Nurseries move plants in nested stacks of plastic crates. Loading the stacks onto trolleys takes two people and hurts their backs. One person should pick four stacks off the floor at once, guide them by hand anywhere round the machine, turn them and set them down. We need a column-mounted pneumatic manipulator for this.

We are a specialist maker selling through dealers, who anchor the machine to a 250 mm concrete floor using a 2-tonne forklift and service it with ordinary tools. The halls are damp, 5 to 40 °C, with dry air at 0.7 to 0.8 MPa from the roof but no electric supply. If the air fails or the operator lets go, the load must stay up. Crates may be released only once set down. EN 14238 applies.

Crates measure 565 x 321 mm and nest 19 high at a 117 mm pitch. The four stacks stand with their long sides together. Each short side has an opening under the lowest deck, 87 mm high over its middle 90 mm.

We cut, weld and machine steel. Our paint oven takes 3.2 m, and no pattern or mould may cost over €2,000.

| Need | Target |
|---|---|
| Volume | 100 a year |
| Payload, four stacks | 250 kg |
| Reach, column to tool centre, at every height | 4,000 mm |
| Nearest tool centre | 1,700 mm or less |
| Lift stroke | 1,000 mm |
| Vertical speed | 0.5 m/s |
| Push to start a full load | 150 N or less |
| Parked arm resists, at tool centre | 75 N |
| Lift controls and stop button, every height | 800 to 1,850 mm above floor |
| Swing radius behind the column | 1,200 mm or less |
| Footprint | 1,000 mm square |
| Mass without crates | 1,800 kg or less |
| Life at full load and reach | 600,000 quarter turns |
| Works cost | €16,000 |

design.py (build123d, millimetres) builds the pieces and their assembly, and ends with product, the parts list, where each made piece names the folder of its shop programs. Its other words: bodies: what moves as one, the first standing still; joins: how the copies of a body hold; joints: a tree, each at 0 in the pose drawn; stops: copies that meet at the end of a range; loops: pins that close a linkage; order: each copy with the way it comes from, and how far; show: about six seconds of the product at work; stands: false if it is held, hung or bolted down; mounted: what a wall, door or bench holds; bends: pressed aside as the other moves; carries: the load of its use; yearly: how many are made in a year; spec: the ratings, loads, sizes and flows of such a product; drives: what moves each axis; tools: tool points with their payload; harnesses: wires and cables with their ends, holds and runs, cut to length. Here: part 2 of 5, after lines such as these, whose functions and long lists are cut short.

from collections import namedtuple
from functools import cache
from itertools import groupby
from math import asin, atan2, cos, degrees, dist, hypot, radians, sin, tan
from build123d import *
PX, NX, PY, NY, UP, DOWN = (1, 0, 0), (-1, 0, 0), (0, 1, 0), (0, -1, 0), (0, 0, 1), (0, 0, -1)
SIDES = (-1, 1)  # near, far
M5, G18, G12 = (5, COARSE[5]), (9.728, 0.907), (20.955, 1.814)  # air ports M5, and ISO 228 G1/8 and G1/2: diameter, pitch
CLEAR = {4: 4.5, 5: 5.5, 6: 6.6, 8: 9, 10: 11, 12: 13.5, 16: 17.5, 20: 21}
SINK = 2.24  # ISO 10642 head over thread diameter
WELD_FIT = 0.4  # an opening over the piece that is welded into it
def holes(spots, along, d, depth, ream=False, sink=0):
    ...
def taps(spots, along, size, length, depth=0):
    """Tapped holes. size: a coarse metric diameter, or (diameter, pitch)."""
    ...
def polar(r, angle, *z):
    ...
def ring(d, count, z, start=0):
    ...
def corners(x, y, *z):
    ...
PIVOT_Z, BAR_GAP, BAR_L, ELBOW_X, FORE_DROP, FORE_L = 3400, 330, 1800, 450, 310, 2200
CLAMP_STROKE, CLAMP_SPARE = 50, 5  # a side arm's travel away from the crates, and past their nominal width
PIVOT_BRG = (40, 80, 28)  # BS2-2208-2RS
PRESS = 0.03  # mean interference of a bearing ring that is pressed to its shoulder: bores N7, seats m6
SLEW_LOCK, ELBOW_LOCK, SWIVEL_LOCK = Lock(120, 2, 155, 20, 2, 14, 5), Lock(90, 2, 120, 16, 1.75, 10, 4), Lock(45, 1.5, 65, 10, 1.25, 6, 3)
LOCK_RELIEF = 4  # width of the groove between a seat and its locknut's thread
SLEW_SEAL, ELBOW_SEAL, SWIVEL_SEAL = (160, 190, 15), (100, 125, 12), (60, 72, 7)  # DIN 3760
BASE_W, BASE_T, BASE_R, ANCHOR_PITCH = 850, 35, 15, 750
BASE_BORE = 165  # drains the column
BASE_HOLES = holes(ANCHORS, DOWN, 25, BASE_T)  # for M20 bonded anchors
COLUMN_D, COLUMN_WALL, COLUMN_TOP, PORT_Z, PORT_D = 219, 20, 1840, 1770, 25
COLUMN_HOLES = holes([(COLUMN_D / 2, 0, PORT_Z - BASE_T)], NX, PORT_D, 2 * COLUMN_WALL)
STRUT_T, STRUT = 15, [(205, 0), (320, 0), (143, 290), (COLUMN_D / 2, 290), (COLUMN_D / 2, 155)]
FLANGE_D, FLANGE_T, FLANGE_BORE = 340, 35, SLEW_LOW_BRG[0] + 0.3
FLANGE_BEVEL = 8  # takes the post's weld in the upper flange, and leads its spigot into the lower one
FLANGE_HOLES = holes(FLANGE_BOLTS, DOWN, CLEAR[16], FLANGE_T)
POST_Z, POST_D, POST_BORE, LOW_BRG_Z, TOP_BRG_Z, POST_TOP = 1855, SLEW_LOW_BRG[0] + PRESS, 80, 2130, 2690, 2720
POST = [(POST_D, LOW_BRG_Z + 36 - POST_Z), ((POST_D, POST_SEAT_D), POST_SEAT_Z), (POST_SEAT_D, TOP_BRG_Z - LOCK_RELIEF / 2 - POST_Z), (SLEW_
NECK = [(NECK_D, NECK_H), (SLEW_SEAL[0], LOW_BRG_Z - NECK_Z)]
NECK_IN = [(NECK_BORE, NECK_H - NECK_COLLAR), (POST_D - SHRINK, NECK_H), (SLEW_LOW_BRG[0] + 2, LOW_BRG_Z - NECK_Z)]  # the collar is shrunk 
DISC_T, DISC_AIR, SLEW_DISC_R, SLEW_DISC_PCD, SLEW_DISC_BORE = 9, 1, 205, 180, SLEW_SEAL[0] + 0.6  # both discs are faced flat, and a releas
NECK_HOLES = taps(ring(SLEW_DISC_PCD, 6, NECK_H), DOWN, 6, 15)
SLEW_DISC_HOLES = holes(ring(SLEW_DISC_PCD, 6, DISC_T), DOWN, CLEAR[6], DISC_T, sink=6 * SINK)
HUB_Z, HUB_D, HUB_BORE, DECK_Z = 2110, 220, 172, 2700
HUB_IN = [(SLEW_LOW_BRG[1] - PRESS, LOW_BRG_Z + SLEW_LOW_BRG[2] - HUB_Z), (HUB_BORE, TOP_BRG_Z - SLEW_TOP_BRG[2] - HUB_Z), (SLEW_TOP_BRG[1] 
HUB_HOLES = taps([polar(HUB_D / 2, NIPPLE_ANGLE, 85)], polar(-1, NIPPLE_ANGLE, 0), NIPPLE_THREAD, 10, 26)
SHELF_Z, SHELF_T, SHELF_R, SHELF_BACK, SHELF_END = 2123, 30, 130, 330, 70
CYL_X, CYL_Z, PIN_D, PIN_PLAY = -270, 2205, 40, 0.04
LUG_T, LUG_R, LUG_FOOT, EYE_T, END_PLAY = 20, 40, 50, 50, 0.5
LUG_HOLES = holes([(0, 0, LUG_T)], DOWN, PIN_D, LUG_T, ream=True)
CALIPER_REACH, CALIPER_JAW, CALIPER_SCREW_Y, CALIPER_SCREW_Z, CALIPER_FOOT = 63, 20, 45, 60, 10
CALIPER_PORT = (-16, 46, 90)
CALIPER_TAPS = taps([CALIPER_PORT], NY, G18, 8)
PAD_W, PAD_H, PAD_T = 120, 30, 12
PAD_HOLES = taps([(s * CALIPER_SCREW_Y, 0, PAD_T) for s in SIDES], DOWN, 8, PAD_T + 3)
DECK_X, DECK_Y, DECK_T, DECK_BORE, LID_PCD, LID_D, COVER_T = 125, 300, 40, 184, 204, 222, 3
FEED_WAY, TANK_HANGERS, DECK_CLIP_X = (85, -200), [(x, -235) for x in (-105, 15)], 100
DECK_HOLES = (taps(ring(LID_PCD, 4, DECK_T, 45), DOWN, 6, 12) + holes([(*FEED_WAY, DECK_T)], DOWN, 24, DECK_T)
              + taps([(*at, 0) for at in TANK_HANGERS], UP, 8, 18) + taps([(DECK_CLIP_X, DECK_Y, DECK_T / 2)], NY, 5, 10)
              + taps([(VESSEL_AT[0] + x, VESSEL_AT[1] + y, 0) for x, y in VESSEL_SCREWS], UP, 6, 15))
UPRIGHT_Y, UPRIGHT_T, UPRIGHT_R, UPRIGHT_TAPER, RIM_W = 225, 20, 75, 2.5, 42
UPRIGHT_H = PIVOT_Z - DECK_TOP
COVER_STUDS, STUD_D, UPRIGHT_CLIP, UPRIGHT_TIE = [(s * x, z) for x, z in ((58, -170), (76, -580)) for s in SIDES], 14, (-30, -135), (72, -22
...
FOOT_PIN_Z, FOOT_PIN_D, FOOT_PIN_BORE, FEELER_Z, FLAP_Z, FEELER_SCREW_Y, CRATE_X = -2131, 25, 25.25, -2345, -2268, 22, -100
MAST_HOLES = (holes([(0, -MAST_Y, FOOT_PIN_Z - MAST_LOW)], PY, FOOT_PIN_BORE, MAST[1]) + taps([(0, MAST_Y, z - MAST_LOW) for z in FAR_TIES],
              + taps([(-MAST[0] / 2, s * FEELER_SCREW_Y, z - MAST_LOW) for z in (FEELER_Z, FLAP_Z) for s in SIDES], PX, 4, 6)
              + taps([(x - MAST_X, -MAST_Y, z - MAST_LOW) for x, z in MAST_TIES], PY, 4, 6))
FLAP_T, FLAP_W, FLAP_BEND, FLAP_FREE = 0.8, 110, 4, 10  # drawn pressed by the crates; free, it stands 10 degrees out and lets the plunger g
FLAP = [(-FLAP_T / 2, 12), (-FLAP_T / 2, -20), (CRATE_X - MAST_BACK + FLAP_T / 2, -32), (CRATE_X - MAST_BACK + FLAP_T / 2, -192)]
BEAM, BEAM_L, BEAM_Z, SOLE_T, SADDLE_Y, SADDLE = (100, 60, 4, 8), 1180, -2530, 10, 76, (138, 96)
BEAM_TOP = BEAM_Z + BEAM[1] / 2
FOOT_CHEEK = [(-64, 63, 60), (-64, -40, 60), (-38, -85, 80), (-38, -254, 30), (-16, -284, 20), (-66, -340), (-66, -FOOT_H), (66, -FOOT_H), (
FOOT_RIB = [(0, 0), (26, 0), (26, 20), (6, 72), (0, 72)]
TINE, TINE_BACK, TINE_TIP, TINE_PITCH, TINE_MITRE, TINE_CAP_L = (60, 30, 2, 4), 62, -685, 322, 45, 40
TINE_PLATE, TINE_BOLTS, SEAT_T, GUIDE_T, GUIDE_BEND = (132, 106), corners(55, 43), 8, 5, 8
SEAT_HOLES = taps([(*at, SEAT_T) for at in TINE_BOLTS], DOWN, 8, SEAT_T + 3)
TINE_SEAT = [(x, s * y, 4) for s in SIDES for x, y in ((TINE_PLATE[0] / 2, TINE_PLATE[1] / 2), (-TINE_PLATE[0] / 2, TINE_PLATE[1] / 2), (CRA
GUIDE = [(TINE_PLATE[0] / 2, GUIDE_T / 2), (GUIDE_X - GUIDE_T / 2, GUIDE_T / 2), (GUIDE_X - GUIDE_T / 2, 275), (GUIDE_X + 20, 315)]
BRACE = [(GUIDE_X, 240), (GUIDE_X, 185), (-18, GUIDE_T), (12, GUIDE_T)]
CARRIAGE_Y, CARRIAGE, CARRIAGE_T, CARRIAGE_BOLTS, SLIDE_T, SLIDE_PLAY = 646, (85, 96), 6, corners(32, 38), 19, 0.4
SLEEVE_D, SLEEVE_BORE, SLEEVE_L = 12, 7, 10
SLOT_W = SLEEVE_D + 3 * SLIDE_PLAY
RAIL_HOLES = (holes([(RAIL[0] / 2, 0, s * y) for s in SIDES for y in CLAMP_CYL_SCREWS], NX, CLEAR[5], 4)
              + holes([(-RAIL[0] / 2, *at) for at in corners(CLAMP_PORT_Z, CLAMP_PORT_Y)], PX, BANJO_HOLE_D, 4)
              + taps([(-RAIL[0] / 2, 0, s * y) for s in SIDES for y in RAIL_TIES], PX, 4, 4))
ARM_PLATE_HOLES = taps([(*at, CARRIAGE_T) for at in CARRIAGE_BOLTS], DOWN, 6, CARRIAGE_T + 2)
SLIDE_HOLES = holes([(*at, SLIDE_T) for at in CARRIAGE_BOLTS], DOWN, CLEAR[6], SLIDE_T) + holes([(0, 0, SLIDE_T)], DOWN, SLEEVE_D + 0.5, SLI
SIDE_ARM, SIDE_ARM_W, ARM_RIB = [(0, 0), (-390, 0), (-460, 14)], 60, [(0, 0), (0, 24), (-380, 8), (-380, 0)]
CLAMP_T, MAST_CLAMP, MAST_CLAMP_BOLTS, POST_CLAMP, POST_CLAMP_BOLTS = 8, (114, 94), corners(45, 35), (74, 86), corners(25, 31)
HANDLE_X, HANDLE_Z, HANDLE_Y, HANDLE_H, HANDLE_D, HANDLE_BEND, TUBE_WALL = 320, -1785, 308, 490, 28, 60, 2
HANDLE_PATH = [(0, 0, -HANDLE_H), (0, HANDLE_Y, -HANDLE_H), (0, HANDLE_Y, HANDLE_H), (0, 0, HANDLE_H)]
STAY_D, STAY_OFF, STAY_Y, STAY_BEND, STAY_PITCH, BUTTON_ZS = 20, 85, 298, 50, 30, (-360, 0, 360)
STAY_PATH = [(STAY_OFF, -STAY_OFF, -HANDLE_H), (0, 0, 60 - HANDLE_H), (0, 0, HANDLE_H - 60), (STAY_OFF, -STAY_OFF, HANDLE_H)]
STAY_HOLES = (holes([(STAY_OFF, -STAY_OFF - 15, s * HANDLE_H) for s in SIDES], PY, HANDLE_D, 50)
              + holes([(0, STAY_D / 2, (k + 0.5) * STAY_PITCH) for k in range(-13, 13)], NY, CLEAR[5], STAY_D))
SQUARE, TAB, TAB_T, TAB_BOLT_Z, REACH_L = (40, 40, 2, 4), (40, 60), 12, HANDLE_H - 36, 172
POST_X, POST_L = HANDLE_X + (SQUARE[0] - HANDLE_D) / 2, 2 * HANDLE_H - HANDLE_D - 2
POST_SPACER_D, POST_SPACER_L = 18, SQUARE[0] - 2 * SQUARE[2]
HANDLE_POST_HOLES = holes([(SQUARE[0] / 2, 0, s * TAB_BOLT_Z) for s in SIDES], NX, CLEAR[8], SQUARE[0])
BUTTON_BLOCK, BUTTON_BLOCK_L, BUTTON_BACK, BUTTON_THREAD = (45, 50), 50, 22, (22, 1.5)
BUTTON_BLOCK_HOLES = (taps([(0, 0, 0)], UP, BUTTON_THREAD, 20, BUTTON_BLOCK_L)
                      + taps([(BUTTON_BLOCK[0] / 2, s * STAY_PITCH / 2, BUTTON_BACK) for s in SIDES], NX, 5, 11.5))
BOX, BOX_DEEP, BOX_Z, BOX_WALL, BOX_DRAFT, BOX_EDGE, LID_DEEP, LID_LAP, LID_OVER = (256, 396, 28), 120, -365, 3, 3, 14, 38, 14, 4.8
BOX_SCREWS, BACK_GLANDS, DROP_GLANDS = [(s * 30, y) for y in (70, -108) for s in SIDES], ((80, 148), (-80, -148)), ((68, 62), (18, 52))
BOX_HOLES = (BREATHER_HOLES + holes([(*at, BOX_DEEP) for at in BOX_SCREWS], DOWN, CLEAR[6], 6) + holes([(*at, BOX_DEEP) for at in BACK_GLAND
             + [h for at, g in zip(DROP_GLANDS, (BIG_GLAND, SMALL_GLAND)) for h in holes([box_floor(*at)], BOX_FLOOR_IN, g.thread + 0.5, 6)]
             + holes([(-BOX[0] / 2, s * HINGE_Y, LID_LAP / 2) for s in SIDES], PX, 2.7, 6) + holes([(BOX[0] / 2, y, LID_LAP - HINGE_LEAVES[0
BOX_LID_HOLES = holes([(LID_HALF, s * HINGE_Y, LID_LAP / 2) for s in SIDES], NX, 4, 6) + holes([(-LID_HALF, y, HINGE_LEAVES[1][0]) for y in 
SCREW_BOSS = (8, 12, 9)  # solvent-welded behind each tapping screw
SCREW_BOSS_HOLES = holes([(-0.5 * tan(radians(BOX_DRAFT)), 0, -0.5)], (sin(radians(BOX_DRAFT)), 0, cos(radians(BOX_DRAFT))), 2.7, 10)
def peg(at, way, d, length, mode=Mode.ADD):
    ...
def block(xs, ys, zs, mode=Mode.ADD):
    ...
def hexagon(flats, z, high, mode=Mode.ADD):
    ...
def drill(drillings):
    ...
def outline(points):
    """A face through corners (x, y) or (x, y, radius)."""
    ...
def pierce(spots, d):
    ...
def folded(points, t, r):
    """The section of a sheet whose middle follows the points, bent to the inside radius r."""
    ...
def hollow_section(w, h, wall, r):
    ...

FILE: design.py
def half_section(outside, inside=0, start=0, edge=1):
    """Half of a turned piece, with chamfered outer corners. Steps are (diameter, up to z), with a pair of diameters for a taper; inside may be one plain bore."""
    inside = inside if isinstance(inside, list) else [(inside, outside[-1][1])]
    outer, inner = ([Vector(d / 2, z) for (size, to), begin in zip(steps, [start] + [s[1] for s in steps]) for d, z in zip(size if isinstance(size, tuple) else (size, size), (begin, to))]
                    for steps in (outside, inside))
    loop, points = [at for at, _ in groupby(outer + inner[::-1])], []
    for before, at, after in zip(loop[-1:] + loop, loop, loop[1:] + loop[:1]):
        a, b = at - before, after - at
        size = min(edge, 0.3 * a.length, 0.3 * b.length)
        points += [at - a.normalized() * size, at + b.normalized() * size] if size > 0.05 and at.X and a.normalized().cross(b.normalized()).Z > 0.9 else [at]
    with BuildSketch(Plane.XZ) as half:
        Polygon(*points, align=None)
    return half.sketch


def groove(d, root, start, width):
    revolve(half_section([(max(d, root) + (d > root), start + width)], min(d, root) - (d < root), start, 0), Axis.Z, mode=Mode.SUBTRACT)


def lock_seat(lock, z, end):
    """Thread relief under a locknut that bears at z, and the keyway for its washer's tab."""
    groove(lock.d, lock.d - 1.5 * lock.pitch, z - LOCK_RELIEF, LOCK_RELIEF)
    with BuildSketch(Plane.YZ.offset(lock.d / 2)) as slot:
        SlotCenterPoint((0, end), (0, z - 1), lock.key)
    extrude(slot.sketch, -lock.deep, mode=Mode.SUBTRACT)


def bent_tube(path, bend, d, wall=0):
    with BuildLine() as line:
        FilletPolyline(*path, radius=bend)
    with BuildSketch(Plane(path[0], z_dir=Vector(path[1]) - Vector(path[0]))) as section:
        Circle(d / 2)
        if wall:
            Circle(d / 2 - wall, mode=Mode.SUBTRACT)
    sweep(section.sketch, line.wire())


def plate(points, t, drillings=(), cuts=()):
    """A flat piece: its outline, round cut-outs (spots, diameter) and drilled holes."""
    with BuildPart() as piece:
        with BuildSketch():
            add(outline(points))
            for spots, d in cuts:
                pierce(spots, d)
        extrude(amount=t)
        drill(drillings)
    return piece.part


def oblong(w, h, *r):
    return [(-w / 2, -h / 2, *r), (w / 2, -h / 2, *r), (w / 2, h / 2, *r), (-w / 2, h / 2, *r)]


def round_plate(d, t, drillings=(), cuts=()):
    with BuildPart() as piece:
        with BuildSketch():
            Circle(d / 2)
            for spots, size in cuts:
                pierce(spots, size)
        extrude(amount=t)
        drill(drillings)
    return piece.part


def eye_plate(r, length, foot, t, drillings):
    """A round head on a shank that runs down to a foot of that width."""
    with BuildPart() as piece:
        with BuildSketch():
            Circle(r)
            lean = degrees(atan2(foot / 2, length) - asin(r / hypot(foot / 2, length)))
            x, y = polar(r, lean) if foot > 2 * r else (foot / 2, 0)
            Polygon((-foot / 2, -length), (foot / 2, -length), (x, y), (-x, y), align=None)
        extrude(amount=t)
        drill(drillings)
    return piece.part


def turned(outside, inside=0, start=0, edge=1, drillings=()):
    with BuildPart() as piece:
        revolve(half_section(outside, inside, start, edge), Axis.Z)
        drill(drillings)
    return piece.part


def box_tube(section, start, end, drillings=()):
    with BuildPart() as piece:
        with BuildSketch(Plane.XY.offset(start)):
            hollow_section(*section)
        extrude(amount=end - start)
        drill(drillings)
    return piece.part


CENTRE = [(0, 0)]


# ================================================================ base and column
def make_base_plate():
    return plate(oblong(BASE_W, BASE_W, BASE_R), BASE_T, BASE_HOLES, [(CENTRE, BASE_BORE)])


def make_strut():
    return plate(STRUT, STRUT_T)


def make_column():
    with BuildPart() as piece:
        with BuildSketch():
            Circle(COLUMN_D / 2)
            Circle(COLUMN_D / 2 - COLUMN_WALL, mode=Mode.SUBTRACT)
        extrude(amount=COLUMN_TOP - BASE_T)
        drill(COLUMN_HOLES)
    return piece.part


def make_flange():
    with BuildPart() as piece:
        with BuildSketch():
            Circle(FLANGE_D / 2)
            pierce(CENTRE, FLANGE_BORE)
        extrude(amount=FLANGE_T)
        chamfer(piece.faces().sort_by(Axis.Z)[-1].inner_wires()[0].edges(), FLANGE_BEVEL)
        drill(FLANGE_HOLES)
    return piece.part


def make_slew_post():
    with BuildPart() as piece:
        revolve(half_section(POST, POST_BORE, edge=1.5), Axis.Z)
        lock_seat(SLEW_LOCK, TOP_BRG_Z - POST_Z, POST[-1][1])
    return piece.part


def make_neck():
    return turned(NECK, NECK_IN, drillings=NECK_HOLES)


def make_slew_disc():
    return round_plate(2 * SLEW_DISC_R, DISC_T, SLEW_DISC_HOLES, [(CENTRE, SLEW_DISC_BORE)])


# ================================================================ head
def make_slew_hub():
    return turned([(HUB_D, DECK_Z - HUB_Z)], HUB_IN, drillings=HUB_HOLES)


def make_cylinder_shelf():
    with BuildPart() as piece:
        with BuildSketch():
            add(outline([(SHELF_R, -SHELF_R, 68), (SHELF_R, SHELF_R, 68), (-90, SHELF_R, 100), (-SHELF_BACK, SHELF_END, 15), (-SHELF_BACK, -SHELF_END, 15), (-90, -SHELF_R, 100)]))
            pierce(CENTRE, HUB_D + WELD_FIT)
        extrude(amount=SHELF_T)
    return piece.part


def make_cylinder_lug():
    return eye_plate(LUG_R, CYL_Z - SHELF_Z - SHELF_T, 2 * LUG_FOOT, LUG_T, LUG_HOLES)


def make_caliper_pad():
    return plate(oblong(PAD_W, PAD_H, 3), PAD_T, PAD_HOLES)


def make_platform():
    return plate(oblong(2 * DECK_X, 2 * DECK_Y, 10), DECK_T, DECK_HOLES, [(CENTRE, DECK_BORE)])


def make_hub_cover():
    return round_plate(LID_D, COVER_T, cuts=[(ring(LID_PCD, 4, 0, 45), CLEAR[6])])


def upright_corners(r):
    """Foot, apex and foot of the upright's tapered outline, where its crown has the radius r."""
    apex = r / sin(radians(UPRIGHT_TAPER))
    half = (apex + UPRIGHT_H) * tan(radians(UPRIGHT_TAPER))
    return [(half, -UPRIGHT_H), (0, apex), (-half, -UPRIGHT_H)]


def cover_corners(r):
    """The same for its cover, which ends clear of the weld at the foot."""
    right, apex, _ = upright_corners(r)
    x, y = right[0] - 12 * tan(radians(UPRIGHT_TAPER)), right[1] + 12
    return [(x, y), apex, (-x, y)]


RIM = cover_corners(UPRIGHT_R - COVER_T / 2)


def make_upright():
    right, apex, left = upright_corners(UPRIGHT_R)
    return plate([right, (*apex, UPRIGHT_R), left], UPRIGHT_T, UPRIGHT_HOLES)


def make_upright_cover():
    right, apex, left = cover_corners(UPRIGHT_R)
    return plate([right, (*apex, UPRIGHT_R), left], COVER_T)


def make_cover_rim():
    with BuildPart() as piece:
        extrude(folded(RIM, COVER_T, UPRIGHT_R - COVER_T), RIM_W / 2, both=True)
    return piece.part


def make_cover_stud():
    return round_plate(STUD_D, RIM_W, STUD_HOLES)


def make_upright_gusset():
    return plate(GUSSET, GUSSET_T)


def make_head_web():
    return plate(WEB, WEB_T, cuts=[(WEB_SPOTS, WEB_HOLE_D)])


def make_stop_cheek():
    return eye_plate(DECK_T / 2, BLOCK_X - DECK_X, DECK_T, STOP_CHEEK_T, STOP_CHEEK_HOLES)


def make_feed_bracket():
    with BuildPart() as piece:
        bent_tube(FEED_PATH, FEED_BEND, FEED_D)
    return piece.part


def make_feed_socket():
    return round_plate(SOCKET_D, SOCKET_H, SOCKET_HOLES)


def make_reservoir_hanger():
    return plate(HANGER, HANGER_T, cuts=[(TANK_HANGERS + TANK_SCREWS, CLEAR[8])])


def make_cabinet_bracket():
    return plate(BRACKET, BRACKET_T, BRACKET_HOLES, [(CENTRE, HUB_D + WELD_FIT)])


# The shell and the door stand along z, with the shell's back on y = 0.
CAB_SHELL = [(s * (CAB_W - CAB_T) / 2, y) for s, y in ((-1, CAB_DEEP), (-1, CAB_T / 2), (1, CAB_T / 2), (1, CAB_DEEP))]
DOOR_Y = CAB_DEEP + CAB_BEND + CAB_T / 2
DOOR = [(s * ((CAB_W + CAB_T) / 2 + DOOR_PLAY), y) for s, y in ((-1, DOOR_Y - DOOR_LIP), (-1, DOOR_Y), (1, DOOR_Y), (1, DOOR_Y - DOOR_LIP))]
DOOR_SCREWS = [(s, j * DOOR_SCREW_Y) for s in SIDES for j in SIDES]
LIFT_WAY = (-CAB_W / 2, CAB_T + PANEL_T + VALVE_PORT_Z, BOOSTER.at[1])
CAB_SHELL_CUTS = (holes([(-x, 0, y) for x, y in CAB_BOLTS], PY, CLEAR[8], 4) + holes([(-INLET_X, 0, SERVICE.at[1])], PY, INLET_D, 4)
                  + holes([(-BRAKE_WAY[0], 0, BRAKE_WAY[1])], PY, SMALL_GROMMET[1], 4) + holes([LIFT_WAY], PX, BIG_GROMMET[1], 4)
                  + [h for s, z in DOOR_SCREWS for h in holes([(s * CAB_W / 2, DOOR_SCREW_Z, z)], (-s, 0, 0), CLINCH_D, 4)])
DOOR_CUTS = [h for s, z in DOOR_SCREWS for h in holes([(s * (CAB_W / 2 + DOOR_PLAY + CAB_T), DOOR_SCREW_Z, z)], (-s, 0, 0), 6, 4)]
CAB_END = [(CAB_T - CAB_W / 2, CAB_T, 3), (CAB_W / 2 - CAB_T, CAB_T, 3), (CAB_W / 2 - CAB_T, CAB_DEEP), (CAB_T - CAB_W / 2, CAB_DEEP)]


def make_cabinet_shell():
    with BuildPart() as piece:
        extrude(folded(CAB_SHELL, CAB_T, CAB_BEND), CAB_H / 2, both=True)
        drill(CAB_SHELL_CUTS)
    return piece.part


def make_cabinet_roof():
    return plate(CAB_END, CAB_T, cuts=[([(-CAB_GLAND[0], CAB_GLAND[1])], BIG_GLAND.thread + 0.5), ([(-REAR_GLAND[0], REAR_GLAND[1])], MID_GLAND.thread + 0.5), ([VESSEL_WAY], SMALL_GROMMET[1])])


def make_cabinet_floor():
    return plate(CAB_END, CAB_T)


def make_cabinet_door():
    with BuildPart() as piece:
        extrude(folded(DOOR, CAB_T, CAB_BEND), CAB_H / 2, both=True)
        drill(DOOR_CUTS)
    return piece.part


def make_valve_panel():
    return plate(PANEL, PANEL_T, PANEL_HOLES, [(CAB_BOLTS, CLEAR[8]), ([(INLET_X, SERVICE.at[1])], INLET_D)])


# ================================================================ parallelogram
def lift_bar(drillings):
    with BuildPart() as piece:
        with BuildSketch(Plane.YZ):
            hollow_section(*BAR)
        extrude(amount=BAR_L)
        with BuildSketch(Plane.XZ):
            with Locations(*BAR_ENDS):
                Circle(NOTCH_D / 2)
        extrude(amount=BAR[0], both=True, mode=Mode.SUBTRACT)
        drill(drillings)
    return piece.part


def make_upper_bar():
    return lift_bar(UPPER_BAR_HOLES)


def make_lower_bar():
    return lift_bar(LOWER_BAR_HOLES)


def boss(length):
    seat, shoulder = PIVOT_BRG[1] - PRESS, length / 2 - PIVOT_BRG[2]
    return turned([(BOSS_D, length / 2)], [(seat, -shoulder), (BOSS_BORE, shoulder), (seat, length / 2)], -length / 2)


def make_head_boss():
    return boss(HEAD_BOSS_L)


def make_elbow_boss():
    return boss(ELBOW_BOSS_L)


def distance_tube(boss_length):
    half = boss_length / 2 - PIVOT_BRG[2]
    return turned([(DISTANCE_D, half)], DISTANCE_BORE, -half, 0.5)


def make_head_tube():
    return distance_tube(HEAD_BOSS_L)


def make_elbow_tube():
    return distance_tube(ELBOW_BOSS_L)


def make_centring_ring():
    return round_plate(CENTRING_D, CENTRING_T, cuts=[(CENTRE, DISTANCE_D + WELD_FIT)])


def pin_holes(length):
    return [h for s in SIDES for h in taps([(0, 0, s * length / 2)], (0, 0, -s), 10, 22)]


def pin(length):
    return turned([(PIN_D - PIN_PLAY, length / 2)], start=-length / 2, drillings=pin_holes(length))


def make_head_pin():
    return pin(HEAD_PIN_L)


def make_elbow_pin():
    return pin(ELBOW_PIN_L)


def make_tail_pin():
    return pin(TAIL_PIN_L)


def make_cylinder_pin():
    return pin(FOOT_PIN_L)


def make_pivot_spacer():
    return turned([(SPACER_D, SPACER_L)], SPACER_BORE, edge=0.5)


def make_tail_spacer():
    return round_plate(SPACER_D, (BAR[0] - EYE_T) / 2 - END_PLAY, cuts=[(CENTRE, TAIL_SPACER_BORE)])


def washer_hole(d, t, screw):
    return holes([(0, 0, t)], DOWN, CLEAR[screw], t, sink=screw * SINK)


def make_pin_washer():
    return turned([PIN_WASHER[:2]], drillings=washer_hole(*PIN_WASHER))


def make_link_washer():
    return turned([LINK_WASHER[:2]], drillings=washer_hole(*LINK_WASHER))


LINK_END, STOP_END = (TRUNNION_H + t + 2 * END_PLAY for t in (LINK_T, EYE_T))
LINK_TRUNNION_HOLES, STOP_TRUNNION_HOLES = taps([(0, 0, LINK_END)], DOWN, 8, 17), taps([(0, 0, STOP_END)], DOWN, 10, 22)


def make_link_trunnion():
    return turned([(PILOT_D - 0.3, 0), (TRUNNION_D, TRUNNION_H), (JOURNAL_D - JOURNAL_PLAY, LINK_END)], start=-BAR[2], drillings=LINK_TRUNNION_HOLES)


def make_stop_trunnion():  # its shank passes through both walls of the bar
    with BuildPart() as piece:
        revolve(half_section([(STOP_SHANK_D - 0.3, 0), (TRUNNION_D, TRUNNION_H), (PIN_D - PIN_PLAY, STOP_END)], start=-BAR[0]), Axis.Z)
        fillet(piece.edges().filter_by(GeomType.CIRCLE).filter_by_position(Axis.Z, TRUNNION_H - 0.1, TRUNNION_H + 0.1).sort_by(SortBy.RADIUS)[0], STOP_FILLET)
        drill(STOP_TRUNNION_HOLES)
    return piece.part


def make_link_plate():
    return plate(LINK, LINK_T, LINK_HOLES)


def make_tail_plate():
    return plate(TAIL, TAIL_T, TAIL_HOLES, [(CENTRE, BOSS_D + WELD_FIT)])


def make_tail_ear():
    return plate([(-EAR_L / 2, -EAR_W / 2), (EAR_L / 2, -EAR_W / 2), (20, EAR_W / 2, 8), (-20, EAR_W / 2, 8)], STRAP_T, cuts=[(CENTRE, CLEAR[12])])


def make_tail_strap():
    return plate(oblong(STRAP_W, 2 * STRAP_Y + EAR_W, 6), STRAP_T, cuts=[([(0, s * STRAP_Y) for s in SIDES], CLEAR[12])])


def make_weight():
    outside, inside = ([((edge, d), WEIGHT_T / 2), ((d, edge), WEIGHT_T)] for d, edge in ((WEIGHT_D, WEIGHT_D - WEIGHT_DRAFT), (WEIGHT_BORE, WEIGHT_BORE + WEIGHT_DRAFT)))
    hub, rim, deep = WEIGHT_RELIEF
    with BuildPart() as piece:
        revolve(half_section(outside, inside, edge=WEIGHT_EDGE), Axis.Z)
        revolve(half_section([((rim, rim - deep / 2), deep)], [((hub, hub + deep / 2), deep)], edge=0), Axis.Z, mode=Mode.SUBTRACT)
        fillet(piece.edges().filter_by(GeomType.CIRCLE).filter_by_position(Axis.Z, deep - 0.1, deep + 0.1), 3)
    return piece.part


def make_stop_block():
    with BuildPart() as piece:
        Box(*BLOCK, BLOCK_L)
        for s in SIDES:
            peg((0, 0, s * BLOCK_L / 2), (0, 0, -s), BLOCK_SCREW[0], BLOCK_SEAT, Mode.SUBTRACT)
        drill(BLOCK_HOLES)
    return piece.part


# ================================================================ lift cylinder
def make_cylinder_foot():
    return eye_plate(EYE_R, FOOT_L, FOOT_W, EYE_T, EYE_BORE)


def make_bottom_cap():
    with BuildPart() as piece:
        with BuildSketch():
            RectangleRounded(CAP_W, CAP_W, CAP_R)
        extrude(amount=LOW_CAP_T)
        peg((0, 0, LOW_CAP_T), DOWN, RECESS_D, LOW_RECESS, Mode.SUBTRACT)
        peg((0, 0, LOW_CAP_T), DOWN, BUFFER_SEAT_D, LOW_RECESS + BUFFER_SEAT, Mode.SUBTRACT)
        drill(LOW_CAP_HOLES)
    return piece.part


def make_top_cap():
    with BuildPart() as piece:
        with BuildSketch():
            RectangleRounded(CAP_W, CAP_W, CAP_R)
        extrude(amount=TOP_CAP_T)
        for d, depth in TOP_CAP_BORES:
            peg((0, 0, 0), UP, d, depth, Mode.SUBTRACT)
        chamfer(piece.faces().sort_by(Axis.Z)[0].inner_wires()[0].edges(), RECESS_LEAD)
        drill(TOP_CAP_HOLES)
    return piece.part


TOP_CAP_BORES = [(RECESS_D, TOP_RECESS), (BUFFER_SEAT_D, TOP_RECESS + BUFFER_SEAT), (GUIDE_D, TOP_RECESS + GUIDE_L + ROD_SEAL_H), (ROD_D + 1, TOP_CAP_T)]


def make_cylinder_barrel():
    with BuildPart() as piece:
        revolve(half_section([(BARREL_D, BARREL_L)], BORE), Axis.Z)
        groove(BARREL_D, *BARREL_GROOVE)
    return piece.part


def make_piston():
    with BuildPart() as piece:
        revolve(half_section([(BORE - PISTON_PLAY, PISTON_T)], [(PISTON_BORE, PISTON_T - 1.5), (30, PISTON_T)], edge=0.5), Axis.Z)
        groove(BORE - PISTON_PLAY, *PISTON_SEAL)
        groove(BORE - PISTON_PLAY, *PISTON_BAND)
    return piece.part


def make_piston_rod():
    with BuildPart() as piece:
        revolve(half_section([(ROD_D - ROD_PLAY, ROD_L), (ROD_THREAD[0], ROD_L + ROD_END)], edge=2), Axis.Z)
        groove(ROD_THREAD[0], 19.6, ROD_L, 6)
        drill(ROD_HOLES)
    return piece.part


def make_piston_spacer():
    outside, bore, length = PISTON_SPACER
    return turned([(outside, length)], bore, edge=0.5)


def make_rod_guide():
    return turned([(GUIDE_D + GUIDE_PRESS, GUIDE_L)], GUIDE_BORE, edge=0.5)


def make_rod_eye():
    return eye_plate(EYE_R, ROD_EYE_L, EYE_W, EYE_T, EYE_BORE + ROD_EYE_HOLES)


GUARD_HALF = (CAP_W + GUARD_T) / 2
GUARD = [(GUARD_HALF + 0.3, 1), (GUARD_HALF + 0.3, GUARD_HALF), (-GUARD_HALF - 0.3, GUARD_HALF), (-GUARD_HALF - 0.3, 1)]
GUARD_CUTS = holes([(x, CAP_W / 2 + GUARD_T, z) for x, z in corners(GUARD_SCREW_X, GUARD_H / 2 - GUARD_EDGE)], NY, 6, 3)


def make_cylinder_guard():
    with BuildPart() as piece:
        extrude(folded(GUARD, GUARD_T, GUARD_BEND), GUARD_H / 2, both=True)
        drill(GUARD_CUTS)
    return piece.part


# ================================================================ elbow and forearm
def make_elbow_cheek():
    return plate(ELBOW_CHEEK, CHEEK_T, ELBOW_CHEEK_HOLES)

def make_elbow_deck():
    back, front = ELBOW_WEB_X - 12 - ELBOW_X, ELBOW_FRONT - ELBOW_X
    return plate([(back, -CHEEK_Y), (front, -CHEEK_Y), (front, CHEEK_Y), (back, CHEEK_Y)], ELBOW_PLATE_T, cuts=[(CENTRE, ELBOW_HUB_D + WELD_FIT)])


def make_elbow_web():
    return plate([(-CHEEK_Y, 0), (CHEEK_Y, 0), (CHEEK_Y, ELBOW_WEB_H), (-CHEEK_Y, ELBOW_WEB_H)], ELBOW_PLATE_T, ELBOW_WEB_HOLES)


def make_elbow_hub():
    return turned([(ELBOW_HUB_D, ELBOW_HUB_H)], ELBOW_HUB_IN, drillings=ELBOW_HUB_HOLES)


def make_elbow_disc():
    return round_plate(2 * ELBOW_DISC_R, DISC_T, ELBOW_DISC_HOLES, [(CENTRE, ELBOW_DISC_BORE)])


def make_elbow_stop():
    return plate(FOLD_STOP, FOLD_STOP_T, FOLD_STOP_HOLES)


def make_elbow_spindle():
    with BuildPart() as piece:
        revolve(half_section(ELBOW_SPINDLE, SPINDLE_BORE, SPINDLE_Z, 1.5), Axis.Z)
        lock_seat(ELBOW_LOCK, ELBOW_LOCK_Z, ELBOW_SPINDLE[-1][1])
    return piece.part


def make_seal_ring():
    return turned([(ELBOW_SEAL[0], SEAL_RING_H)], SEAL_RING_BORE, edge=0.5)


def make_elbow_spacer():
    return turned([(ELBOW_SEAL[0], ELBOW_CONE_Z - FORE[1] / 2)], SEAL_RING_BORE, edge=0.5)


def make_forearm():
    with BuildPart() as piece:
        with BuildSketch(Plane.YZ.offset(ROOT_X)):
            hollow_section(*FORE)
        extrude(amount=FORE_END - ROOT_X)
        drill(FORE_HOLES)
    return piece.part


def make_heel_block():
    with BuildPart() as piece:
        with BuildSketch(Plane.YZ.offset(FORE_BACK)):
            RectangleRounded(*FORE[:2], FORE[3])
        extrude(amount=ROOT_X - FORE_BACK)
        with BuildSketch(Plane.YZ.offset(ROOT_X)):
            RectangleRounded(*ROOT_SPIGOT)
        extrude(amount=ROOT_SPIGOT_L)
        Cylinder(FORE_SEAT_D / 2, FORE[1], mode=Mode.SUBTRACT)
        chamfer(piece.faces().sort_by(Axis.Z)[0].inner_wires()[0].edges(), ROOT_LEAD)
        drill(HEEL_HOLES)
    return piece.part


def make_tip_plate():
    return plate(oblong(*FORE[:2], 3), TIP_T, cuts=[(CENTRE, 12)])  # vent for the welded nose


def make_nose_cheek():
    return plate([(0, -FORE[1] / 2), (NOSE_L, TIP_Z), (NOSE_L, FORE[1] / 2), (0, FORE[1] / 2)], TIP_T)


def nose_half(x):
    return NOSE_Y - x * tan(radians(NOSE_TAPER))


def make_nose_top():
    return plate([(0, -NOSE_Y), (NOSE_L, -nose_half(NOSE_L)), (NOSE_L, nose_half(NOSE_L)), (0, NOSE_Y)], TIP_T, cuts=[([(FORE_L - NOSE_X, 0)], TIP_D + WELD_FIT)])


CHIN_X = TIP_T * sin(radians(CHIN_SLOPE))


def make_nose_chin():
    back, front = nose_half(CHIN_X), nose_half(CHIN_X + CHIN_L * cos(radians(CHIN_SLOPE)))
    return plate([(0, -back), (CHIN_L, -front), (CHIN_L, front), (0, back)], TIP_T)


def make_tip_boss():
    return turned([(TIP_D, TIP_H)], [(SWIVEL_D + 0.3, TIP_RECESS), (TIP_BORE, TIP_H)], drillings=TIP_HOLES)


def make_tip_cover():
    return round_plate(TIP_D - 10, COVER_T, cuts=[(ring(TIP_PCD, 6, 0), CLEAR[8])])


BAND_R = (TIP_D + BAND_T) / 2
BAND_END = polar(hypot(BAND_R, 4), BAND_ARC / 2 + degrees(atan2(4, BAND_R)))
BAND = [(BAND_END[0], -BAND_END[1]), (BAND_R / cos(radians(BAND_ARC / 2)), 0), BAND_END]


def make_tip_band():
    with BuildPart() as piece:
        extrude(folded(BAND, BAND_T, TIP_D / 2), BAND_W / 2, both=True)
        drill(BAND_HOLES)
    return piece.part


def make_swivel_housing():
    with BuildPart() as piece:
        revolve(half_section([(SWIVEL_D, SWIVEL_TOP)], SWIVEL_IN, SWIVEL_LOW, 0.6), Axis.Z)
        for size in SWIVEL_GROOVES:
            groove(UNION_D, *size)
        drill(SWIVEL_HOLES)
    return piece.part


def make_tool_spindle():
    with BuildPart() as piece:
        revolve(half_section(TOOL_SPINDLE, start=TOOL_FLANGE_Z - SPIGOT_H), Axis.Z)
        lock_seat(SWIVEL_LOCK, SWIVEL_TOP, TOOL_SPINDLE[-1][1])
        drill(TOOL_SPINDLE_HOLES)
    return piece.part


# ================================================================ tool
def make_tool_neck():
    with BuildPart() as piece:
        Box(TOOL_NECK_W, TOOL_NECK_W, TOOL_FLANGE_Z - HOOD_TOP, align=(Align.CENTER, Align.CENTER, Align.MAX))
        peg((0, 0, 0), DOWN, SPIGOT_D, REGISTER_H, Mode.SUBTRACT)
        for at in AIR_SPOTS:
            peg((*at, -REGISTER_H), DOWN, *PORT_SEAT, Mode.SUBTRACT)
        drill(TOOL_NECK_HOLES)
    return piece.part


def make_neck_flange():
    with BuildPart() as piece:
        with BuildSketch():
            Circle(NECK_FLANGE_D / 2)
            Rectangle(TOOL_NECK_W + WELD_FIT / 2, TOOL_NECK_W + WELD_FIT / 2, mode=Mode.SUBTRACT)
        extrude(amount=NECK_FLANGE_T)
        drill(NECK_FLANGE_HOLES)
    return piece.part


def make_hood_crown():
    return plate([(HOOD_BACK, -HOOD_W / 2, 4), (HOOD_FRONT, -HOOD_W / 2), (HOOD_FRONT, HOOD_W / 2), (HOOD_BACK, HOOD_W / 2, 4)], CROWN_T)


def make_hood_side():
    return plate(HOOD_SIDE, HOOD_T, cuts=[([HOOD_PLUG], HOOD_PLUG_D)])


HOOD_FRONT_HOLES = taps([(*at, FRONT_T) for at in BOX_SCREWS], DOWN, 6, FRONT_T + 2)


def make_hood_front():
    low, top = HOOD_LOW - BOX_Z, HOOD_TOP - BOX_Z
    return plate([(-HOOD_W / 2, low), (HOOD_W / 2, low), (HOOD_W / 2, top), (-HOOD_W / 2, top)], FRONT_T, HOOD_FRONT_HOLES, [([(0, z - BOX_Z) for z in WINDOW_ZS], WINDOW_D)])


def make_hood_floor():
    return plate(oblong(HOOD_FRONT - MAST_FRONT, MAST[1]), FRONT_T)


def make_mast():
    return box_tube(MAST, 0, MAST_TOP - MAST_LOW, MAST_HOLES)


def make_foot_cheek():
    return plate(FOOT_CHEEK, HOOD_T, cuts=[(CENTRE, FOOT_PIN_BORE)])


def make_foot_pin():
    return round_plate(FOOT_PIN_D, MAST[1] + 2 * HOOD_T + 8)


def make_foot_web():
    return plate([(-MAST_Y, 0), (MAST_Y, 0), (MAST_Y, MAST_LOW - BEAM_TOP - SOLE_T), (-MAST_Y, MAST_LOW - BEAM_TOP - SOLE_T)], HOOD_T)


def make_foot_rib():
    return plate(FOOT_RIB, HOOD_T)


def make_foot_sole():
    return plate(oblong(SADDLE[0], 2 * SADDLE_Y), SOLE_T)


def make_beam_saddle():
    with BuildPart() as piece:
        with BuildSketch():
            RectangleRounded(*SADDLE, 6)
            RectangleRounded(BEAM[0] + WELD_FIT, BEAM[1] + WELD_FIT / 2, BEAM[3], mode=Mode.SUBTRACT)
        extrude(amount=HOOD_T)
    return piece.part


def make_fork_beam():
    return box_tube(BEAM, -BEAM_L / 2, BEAM_L / 2)


def make_beam_cap():
    return plate(oblong(*BEAM[:2], BEAM[3]), COVER_T, cuts=[(CENTRE, 6)])  # vents the welded beam


def make_tine():
    with BuildPart() as piece:
        with BuildSketch(Plane.YZ.offset(TINE_BACK)):
            hollow_section(*TINE)
        extrude(amount=TINE_TIP - TINE_BACK - TINE[1])
        split(bisect_by=Plane((TINE_TIP, 0, 0), z_dir=(cos(radians(TINE_MITRE)), 0, -sin(radians(TINE_MITRE)))))
    return piece.part


def make_tine_cap():  # closes the mitred tip
    return plate(oblong(TINE[0], TINE_CAP_L, TINE[3]), TINE[2])


def make_tine_seat():
    return plate(TINE_SEAT, SEAT_T, SEAT_HOLES)


def make_tine_clamp():
    return plate(oblong(*TINE_PLATE, 4), GUIDE_T, cuts=[(TINE_BOLTS, CLEAR[8])])


GUIDE_CUTS = holes([(x, 0, z) for x, z in TINE_BOLTS], PY, CLEAR[8], GUIDE_T)


def make_back_guide():
    with BuildPart() as piece:
        extrude(folded(GUIDE, GUIDE_T, GUIDE_BEND), TINE_PLATE[1] / 2, both=True)
        drill(GUIDE_CUTS)
    return piece.part


def make_guide_brace():
    return plate(BRACE, GUIDE_T)


def make_feeler_flap():
    with BuildPart() as piece:
        extrude(folded(FLAP, FLAP_T, FLAP_BEND), FLAP_W / 2, both=True)
        drill(FLAP_CUTS)
    return piece.part


FLAP_CUTS = holes([(0, 0, s * FEELER_SCREW_Y) for s in SIDES], NX, CLEAR[4], 2)
SLOT_Y, SLOT_L = CARRIAGE_Y + (CLAMP_STROKE - CLAMP_SPARE) / 2, CLAMP_STROKE + CLAMP_SPARE + SLEEVE_D


def make_rail():
    with BuildPart() as piece:
        with BuildSketch():
            hollow_section(*RAIL)
        extrude(amount=RAIL_L / 2, both=True)
        with BuildSketch(Plane.YZ):
            with Locations(*[(0, s * SLOT_Y) for s in SIDES]):
                SlotOverall(SLOT_L, SLOT_W, rotation=90)
        extrude(amount=RAIL[0], mode=Mode.SUBTRACT)
        drill(RAIL_HOLES)
    return piece.part


CHANNEL_W, CHANNEL_DEEP = RAIL[1] + 2 * SLIDE_PLAY, RAIL[0] / 2 + SLIDE_PLAY


def make_slide_pad():
    with BuildPart() as piece:
        with BuildSketch():
            Rectangle(*CARRIAGE)
        extrude(amount=SLIDE_T)
        with BuildSketch(Plane.XY.offset(SLIDE_T)):
            Rectangle(CARRIAGE[0], CHANNEL_W)
        extrude(amount=-CHANNEL_DEEP, mode=Mode.SUBTRACT)
        drill(SLIDE_HOLES)
    return piece.part


def make_arm_plate():
    return plate(oblong(*CARRIAGE, 3), CARRIAGE_T, ARM_PLATE_HOLES)


def make_drive_plate():
    return plate(oblong(*CARRIAGE, 3), CARRIAGE_T, cuts=[(CARRIAGE_BOLTS + CENTRE, CLEAR[6])])


def make_drive_sleeve():
    return round_plate(SLEEVE_D, SLEEVE_L, cuts=[(CENTRE, SLEEVE_BORE)])


def make_side_arm():
    with BuildPart() as piece:
        extrude(folded(SIDE_ARM, GUIDE_T, GUIDE_BEND), SIDE_ARM_W / 2, both=True)
    return piece.part


def make_arm_rib():
    return plate(ARM_RIB, GUIDE_T)


def make_mast_clamp():
    return plate(oblong(*MAST_CLAMP, 5), CLAMP_T, cuts=[(MAST_CLAMP_BOLTS, CLEAR[8])])


def make_post_clamp():
    return plate(oblong(*POST_CLAMP, 5), CLAMP_T, cuts=[(POST_CLAMP_BOLTS, CLEAR[8])])


def make_reach_foot():
    return plate(oblong(*MAST_CLAMP, 5), CLAMP_T, cuts=[(MAST_CLAMP_BOLTS, CLEAR[8]), (CENTRE, 12)])  # vent for the welded tube


def make_post_foot():
    return plate(oblong(*POST_CLAMP, 5), CLAMP_T, cuts=[(POST_CLAMP_BOLTS, CLEAR[8]), (CENTRE, 12)])


def make_reach_tube():
    return box_tube(SQUARE, 0, REACH_L)


def make_handle_post():
    return box_tube(SQUARE, -POST_L / 2, POST_L / 2, HANDLE_POST_HOLES)


def make_post_spacer():
    return round_plate(POST_SPACER_D, POST_SPACER_L, cuts=[(CENTRE, CLEAR[8])])


def make_handle_loop():
    with BuildPart() as piece:
        bent_tube(HANDLE_PATH, HANDLE_BEND, HANDLE_D, TUBE_WALL)
    return piece.part


def make_button_stay():
    with BuildPart() as piece:
        bent_tube(STAY_PATH, STAY_BEND, STAY_D, TUBE_WALL)
        drill(STAY_HOLES)
    return piece.part


def make_handle_tab():
    return plate(oblong(*TAB, 4), TAB_T, cuts=[([(0, TAB_BOLT_Z - TAB_Z)], CLEAR[8])])


TAB_Z = HANDLE_H + 10 - TAB[1] / 2


def make_button_block():
    with BuildPart() as piece:
        Box(*BUTTON_BLOCK, BUTTON_BLOCK_L, align=(Align.CENTER, Align.CENTER, Align.MIN))
        drill(BUTTON_BLOCK_HOLES)
    return piece.part


def tub(over, deep, edge):
    """A drafted body on the valve box's outline, grown by over."""
    with BuildPart() as body:
        for z in (0, deep):
            grown = over - z * tan(radians(BOX_DRAFT))
            with BuildSketch(Plane.XY.offset(z)):
                RectangleRounded(BOX[0] + 2 * grown, BOX[1] + 2 * grown, BOX[2] + grown)
        loft(ruled=True)
        fillet(body.edges().group_by(Axis.Z)[-1], edge)
    return body.part


def tub_room(over, deep):
    return tub(over - BOX_WALL, deep - BOX_WALL, BOX_EDGE - BOX_WALL)


def make_valve_box():
    with BuildPart() as piece:
        add(tub(0, BOX_DEEP, BOX_EDGE))
        add(tub_room(0, BOX_DEEP), mode=Mode.SUBTRACT)
        drill(BOX_HOLES)
    return piece.part


def make_box_lid():
    with BuildPart() as piece:
        add(tub(LID_OVER, LID_DEEP, BOX_EDGE))
        add(tub_room(LID_OVER, LID_DEEP), mode=Mode.SUBTRACT)
        drill(BOX_LID_HOLES)
    return piece.part


def make_screw_boss():
    return plate(oblong(*SCREW_BOSS[:2]), SCREW_BOSS[2], SCREW_BOSS_HOLES)


# ================================================================ bought parts
# Screws and rods are class 8.8 or better. Each steel thread without a self-locking nut, jam nut or tab washer takes medium threadlocker, and each pipe thread takes sealant.
STANDARD = {
    "Anchor stud": "ROD M20x75", "Anchor washer": "ISO7089 M20", "Anchor nut": "ISO4032 M20",  # each stud goes on 170 into the floor, bonded
    "Flange bolt": "ISO4017 M16x100", "Flange washer": "ISO7089 M16", "Flange nut": "ISO7040 M16",
    "Slew disc screw": "ISO10642 M6x20", "Elbow disc screw": "ISO10642 M6x20", "Vessel screw": "ISO4762 M6x16", "Caliper screw": "ISO4762 M8x20",
    "Hub cover screw": "ISO7380 M6x12", "Cover screw": "ISO4762 M6x30", "Hanger screw": "ISO4762 M8x20",
    "Cabinet screw": "ISO4762 M8x25", "Valve screw": "ISO4762 M5x50", "Door screw": "ISO7380 M5x10", "Door nut": "CLINCH M5",
    "Pin screw": "ISO10642 M10x25", "Link screw": "ISO10642 M8x20", "Strap bolt": "ISO4017 M12x180", "Strap nut": "ISO7040 M12",
    "Long stud": "ROD M20x860", "Inner nut": "ISO4035 M20", "Weight nut": "ISO7040 M20",
    "Stop rod": "ROD M24x635", "Stop nut": "ISO4032 M24", "Jam nut": "ISO4035 M24",
    "Tie rod": "ROD M16x735", "Tie nut": "ISO4032 M16", "Piston stud": "ROD M24x300", "Piston washer": "ISO7089 M24", "Piston nut": "ISO7040 M24", "Guard screw": "ISO7380 M5x10",
    "Barrel O-ring": "ORING 205x2.5", "Piston O-ring": "ORING 25x2", "Union O-ring": "ORING 50x2.5", "Port O-ring": "ORING 9x2", "Tool dowel": "ISO2338 8x20",
    "Clip screw": "ISO7380 M5x12", "Tie screw": "ISO7380 M4x10", "Band screw": "ISO7380 M5x10", "Swivel screw": "ISO4762 M8x80", "Tool screw": "ISO4762 M10x25",
    "Tine bolt": "ISO4017 M8x75", "Rail bolt": "ISO4017 M8x180", "Reach bolt": "ISO4017 M8x150", "Lap bolt": "ISO4017 M8x110",
    "Post bolt": "ISO4017 M8x70", "Tab bolt": "ISO4017 M8x65", "Clamp nut": "ISO7040 M8", "Carriage bolt": "ISO4017 M6x50",
    "Clamp cylinder screw": "ISO7380 M5x8", "Button screw": "ISO4762 M5x30", "Feeler screw": "ISO7380 M4x10", "Flap screw": "ISO7380 M4x6",
    "Drive screw": "ISO4762 M6x30", "Box screw": "ISO4762 M6x20", "Lid screw": "TAPPING 3.5x16",
}
FLATS = {6: 10, 8: 13, 12: 18, 16: 24, 20: 30, 24: 36}
NUT_H, THIN_NUT_H, WASHERS = {8: 6.8, 12: 10.8, 16: 14.8, 20: 18, 24: 21.5}, {20: 10, 24: 12}, {16: (17, 30, 3), 20: (21, 37, 3), 24: (25, 44, 4)}
BOLT_HEAD_H, CAP_HEAD_D, DOME_HEAD_D = {6: 4, 8: 5.3, 12: 7.5, 16: 10}, {5: 8.5, 6: 10, 8: 13, 10: 16}, {3.5: 6.6, 4: 7.6, 5: 9.5, 6: 10.5}


def sizes_of(name):
    return [float(n) for n in STANDARD[name].split()[1].lstrip("M").split("x")]


@cache
def make_standard(name):
    kind, d, length = STANDARD[name].split()[0], sizes_of(name)[0], sizes_of(name)[-1]
    with BuildPart() as piece:
        if kind in ("ISO4032", "ISO4035", "ISO7040"):
            hexagon(FLATS[d], 0, (THIN_NUT_H if kind == "ISO4035" else NUT_H)[d])
            if kind == "ISO7040":
                with Locations((0, 0, NUT_H[d])):
                    Cone(0.47 * FLATS[d], 0.4 * FLATS[d], 0.3 * d, align=(Align.CENTER, Align.CENTER, Align.MIN))
            Hole(d / 2)
        elif kind == "ISO7089":
            revolve(half_section([WASHERS[d][1:]], WASHERS[d][0], edge=0), Axis.Z)
        elif kind == "CLINCH":
            revolve(half_section([(CLINCH_D, 0), (8.7, 2)], d, -0.9, 0), Axis.Z)
        elif kind == "ISO2338":
            revolve(half_section([(d, length)], edge=d / 10), Axis.Z)
        elif kind == "ORING":
            Torus((d + length) / 2, length / 2)
        else:
            peg((0, 0, 0), DOWN, d, length)
        if kind == "ISO4017":
            hexagon(FLATS[d], 0, BOLT_HEAD_H[d])
        elif kind == "ISO4762":
            peg((0, 0, 0), UP, CAP_HEAD_D[d], d)
            hexagon(0.8 * d, d, -0.55 * d, Mode.SUBTRACT)
        elif kind == "ISO10642":
            Cone(d / 2, d * SINK / 2, d * (SINK - 1) / 2, align=(Align.CENTER, Align.CENTER, Align.MAX))
            hexagon(0.6 * d, 0, -0.44 * d, Mode.SUBTRACT)
        elif kind == "TAPPING":
            revolve(half_section([(DOME_HEAD_D[d], 2.9)], edge=0), Axis.Z)
            fillet(piece.edges().sort_by(Axis.Z)[-1], 1.3)
            chamfer(piece.edges().sort_by(Axis.Z)[0], 1.4)
            hexagon(2, 2.9, -1.2, Mode.SUBTRACT)
        elif kind == "ISO7380":
            Cone(DOME_HEAD_D[d] / 2, 0.55 * d, 0.55 * d, align=(Align.CENTER, Align.CENTER, Align.MIN))
            hexagon(0.6 * d, 0.55 * d, -0.35 * d, Mode.SUBTRACT)
    return piece.part


def raceway(bore, outside, width, cup):
    return [(bore / 2 + share * (outside - bore) / 2, z) for share, z in ((0.78, width - cup), (0.55, width))]


def make_bearing_cone(bore, outside, width, cup):
    """Inner ring and rollers of a tapered roller bearing, its back face on z = 0."""
    large, small = raceway(bore, outside, width, cup)
    with BuildPart() as piece:
        with BuildSketch(Plane.XZ):
            Polygon((bore / 2, 0), (small[0], 0), large, small, (bore / 2, width), align=None)
        revolve(axis=Axis.Z)
    return piece.part


def make_bearing_cup(bore, outside, width, cup):
    large, small = [(r + 0.04, z) for r, z in raceway(bore, outside, width, cup)]
    with BuildPart() as piece:
        with BuildSketch(Plane.XZ):
            Polygon(large, (outside / 2, large[1]), (outside / 2, width), small, align=None)
        revolve(axis=Axis.Z)
    return piece.part


def make_pivot_ring(outer):
    """Either ring of a sealed spherical roller bearing."""
    bore, outside, width = PIVOT_BRG
    side, race = (outside / 2, 31.04) if outer else (bore / 2, 31)
    with BuildPart() as piece:
        with BuildSketch(Plane.XZ):
            with BuildLine():
                ThreePointArc((race, 0), (race + 3, width / 2), (race, width))
                Polyline((race, width), (side, width), (side, 0), (race, 0))
            make_face()
        revolve(axis=Axis.Z)
    return piece.part


def make_sleeve(bore, outside, high):
    return turned([(outside, high)], bore, edge=0.3)


def make_lip_seal(bore, outside, high):
    with BuildPart() as piece:
        revolve(half_section([(outside, high)], bore, edge=0.5), Axis.Z)
        revolve(half_section([(outside - 4, high)], bore + 4, high / 3, 0), Axis.Z, mode=Mode.SUBTRACT)
    return piece.part


def make_locknut(lock):
    with BuildPart() as piece:
        revolve(half_section([(lock.outside, lock.high)], lock.d), Axis.Z)
        with PolarLocations(lock.outside / 2, 4):
            Box(2 * lock.deep, lock.key, 3 * lock.high, mode=Mode.SUBTRACT)
    return piece.part


def make_tab_washer(lock):
    with BuildPart() as piece:
        with BuildSketch():
            Circle(lock.outside / 2 - lock.deep)
            with PolarLocations(lock.outside / 2 - lock.deep, 13):
                Rectangle(2 * lock.deep, lock.key - 1)
            Circle(lock.d / 2 + 0.1, mode=Mode.SUBTRACT)
            with Locations((lock.d / 2, 0)):
                Rectangle(2 * lock.deep - 1, lock.key - 0.4)
        extrude(amount=lock.washer)
    return piece.part


def make_shoulder_screw(d, length, thread, thread_l, head, head_h):
    with BuildPart() as piece:
        revolve(half_section([(thread, -length), (d - 0.04, 0), (head, head_h)], start=-length - thread_l, edge=0.5), Axis.Z)
        hexagon(d / 2, head_h, -head_h / 2, Mode.SUBTRACT)
    return piece.part


def make_caliper():
    """Disc brake, set by springs and released by air: the origin is on the disc's rim, x points outward and z toward the cylinder."""
    inner, gap = -CALIPER_REACH, DISC_T / 2 + DISC_AIR
    with BuildPart() as piece:
        block((-42, 26), (-CALIPER_JAW, CALIPER_JAW), (-24, 40))
        block((-42, 6), (-CALIPER_JAW, CALIPER_JAW), (-8, 8), Mode.SUBTRACT)
        for way in (UP, DOWN):
            peg((-20, 0, way[2] * gap), way, 34, 5)
        block((inner, 26), (-36, 36), (36, 56))
        block((inner, inner + CALIPER_FOOT), (-55, 55), (CALIPER_SCREW_Z - 16, CALIPER_SCREW_Z + 16))
        peg((-16, 0, 56), UP, 64, 80)
        for z in (82, 132):
            block((-52, 20), (-36, 36), (z, z + 14))
        for x, y in corners(28, 28):
            peg((x - 16, y, 56), UP, 8, 95)
        peg(CALIPER_PORT, NY, 18, 20)
        drill(holes([(inner, s * CALIPER_SCREW_Y, CALIPER_SCREW_Z) for s in SIDES], PX, CLEAR[8], CALIPER_FOOT) + CALIPER_TAPS)
    return piece.part


def make_fitting(thread, flats, high, elbow=0):
    """A push-in fitting: its hose leaves along z at high, or along x at elbow."""
    with BuildPart() as piece:
        peg((0, 0, 0), DOWN, thread[0], 6 * thread[1])
        hexagon(flats, 0, flats / 3)
        peg((0, 0, 0), UP, 0.9 * flats, high + bool(elbow) * flats / 2)
        if elbow:
            peg((0, 0, high), PX, 0.8 * flats, elbow)
        peg((0, 0, -6 * thread[1]), UP, thread[0] / 2, high + 6 * thread[1], Mode.SUBTRACT)
        if elbow:
            peg((0, 0, high), PX, 0.4 * thread[0], elbow, Mode.SUBTRACT)
    return piece.part


SUPPLY_ELBOW, PILOT_ELBOW, PILOT_STRAIGHT, FEED_ELBOW, BLOCKING_VALVE = (G18, 14, 13, 18), (M5, 9, 10, 15), (M5, 9, 16), (G12, 24, 22, 28), (G12, 34, 36, 42)
SWIVEL_ELBOWS = [SUPPLY_ELBOW if size == G18 else PILOT_ELBOW for size in AIR_THREADS]
FEED_BODY_H, FEED_SWIVEL_H, FEED_STEM_D, FEED_STEM_Z = 72, 165, 20, 30
BLOCKING_PILOT, SENSOR_L, SENSOR_PORT, BURST_VALVE_L, SOCKET_L, AIRWAY_D = (0, 24, 57), 45, (0, 55, 25), 60, 14, 9

BLOCKING_TAPS = taps([(BLOCKING_VALVE[3], 0, BLOCKING_VALVE[2])], NX, G12, SOCKET_L, SOCKET_L + 1)
QUICK_EXHAUST, BANJO_PORT, VENT_REACH, VENT_W = (G18, 16, 22, 14), (16, 0, 9), 50, 32
VENT_TAPS = taps([(VENT_REACH, 0, 0)], UP, G12, SOCKET_L, SOCKET_L + 1)


def make_quick_exhaust():
    with BuildPart() as piece:
        add(make_fitting(*QUICK_EXHAUST))
        peg((0, 0, QUICK_EXHAUST[2] + 4), UP, 10, 10)  # silencer
    return piece.part


def make_banjo_fitting():
    with BuildPart() as piece:
        revolve(half_section([(M5[0], 0), (10, 14)], start=-6 * M5[1], edge=0.3), Axis.Z)
        hexagon(8, 14, 4)
        peg(BANJO_PORT, NX, 8, BANJO_PORT[0])
    return piece.part


def make_overspeed_valve():
    """It hangs under the cap on a hollow bolt, and its silencer stands beside the cylinder."""
    with BuildPart() as piece:
        with BuildSketch():
            SlotCenterPoint((VENT_REACH / 2, 0), (0, 0), VENT_W)
        extrude(amount=VENT_W)
        hexagon(24, VENT_W, 7)
        peg((0, 0, 0), DOWN, G12[0], 6 * G12[1])
        drill(VENT_TAPS)
    return piece.part
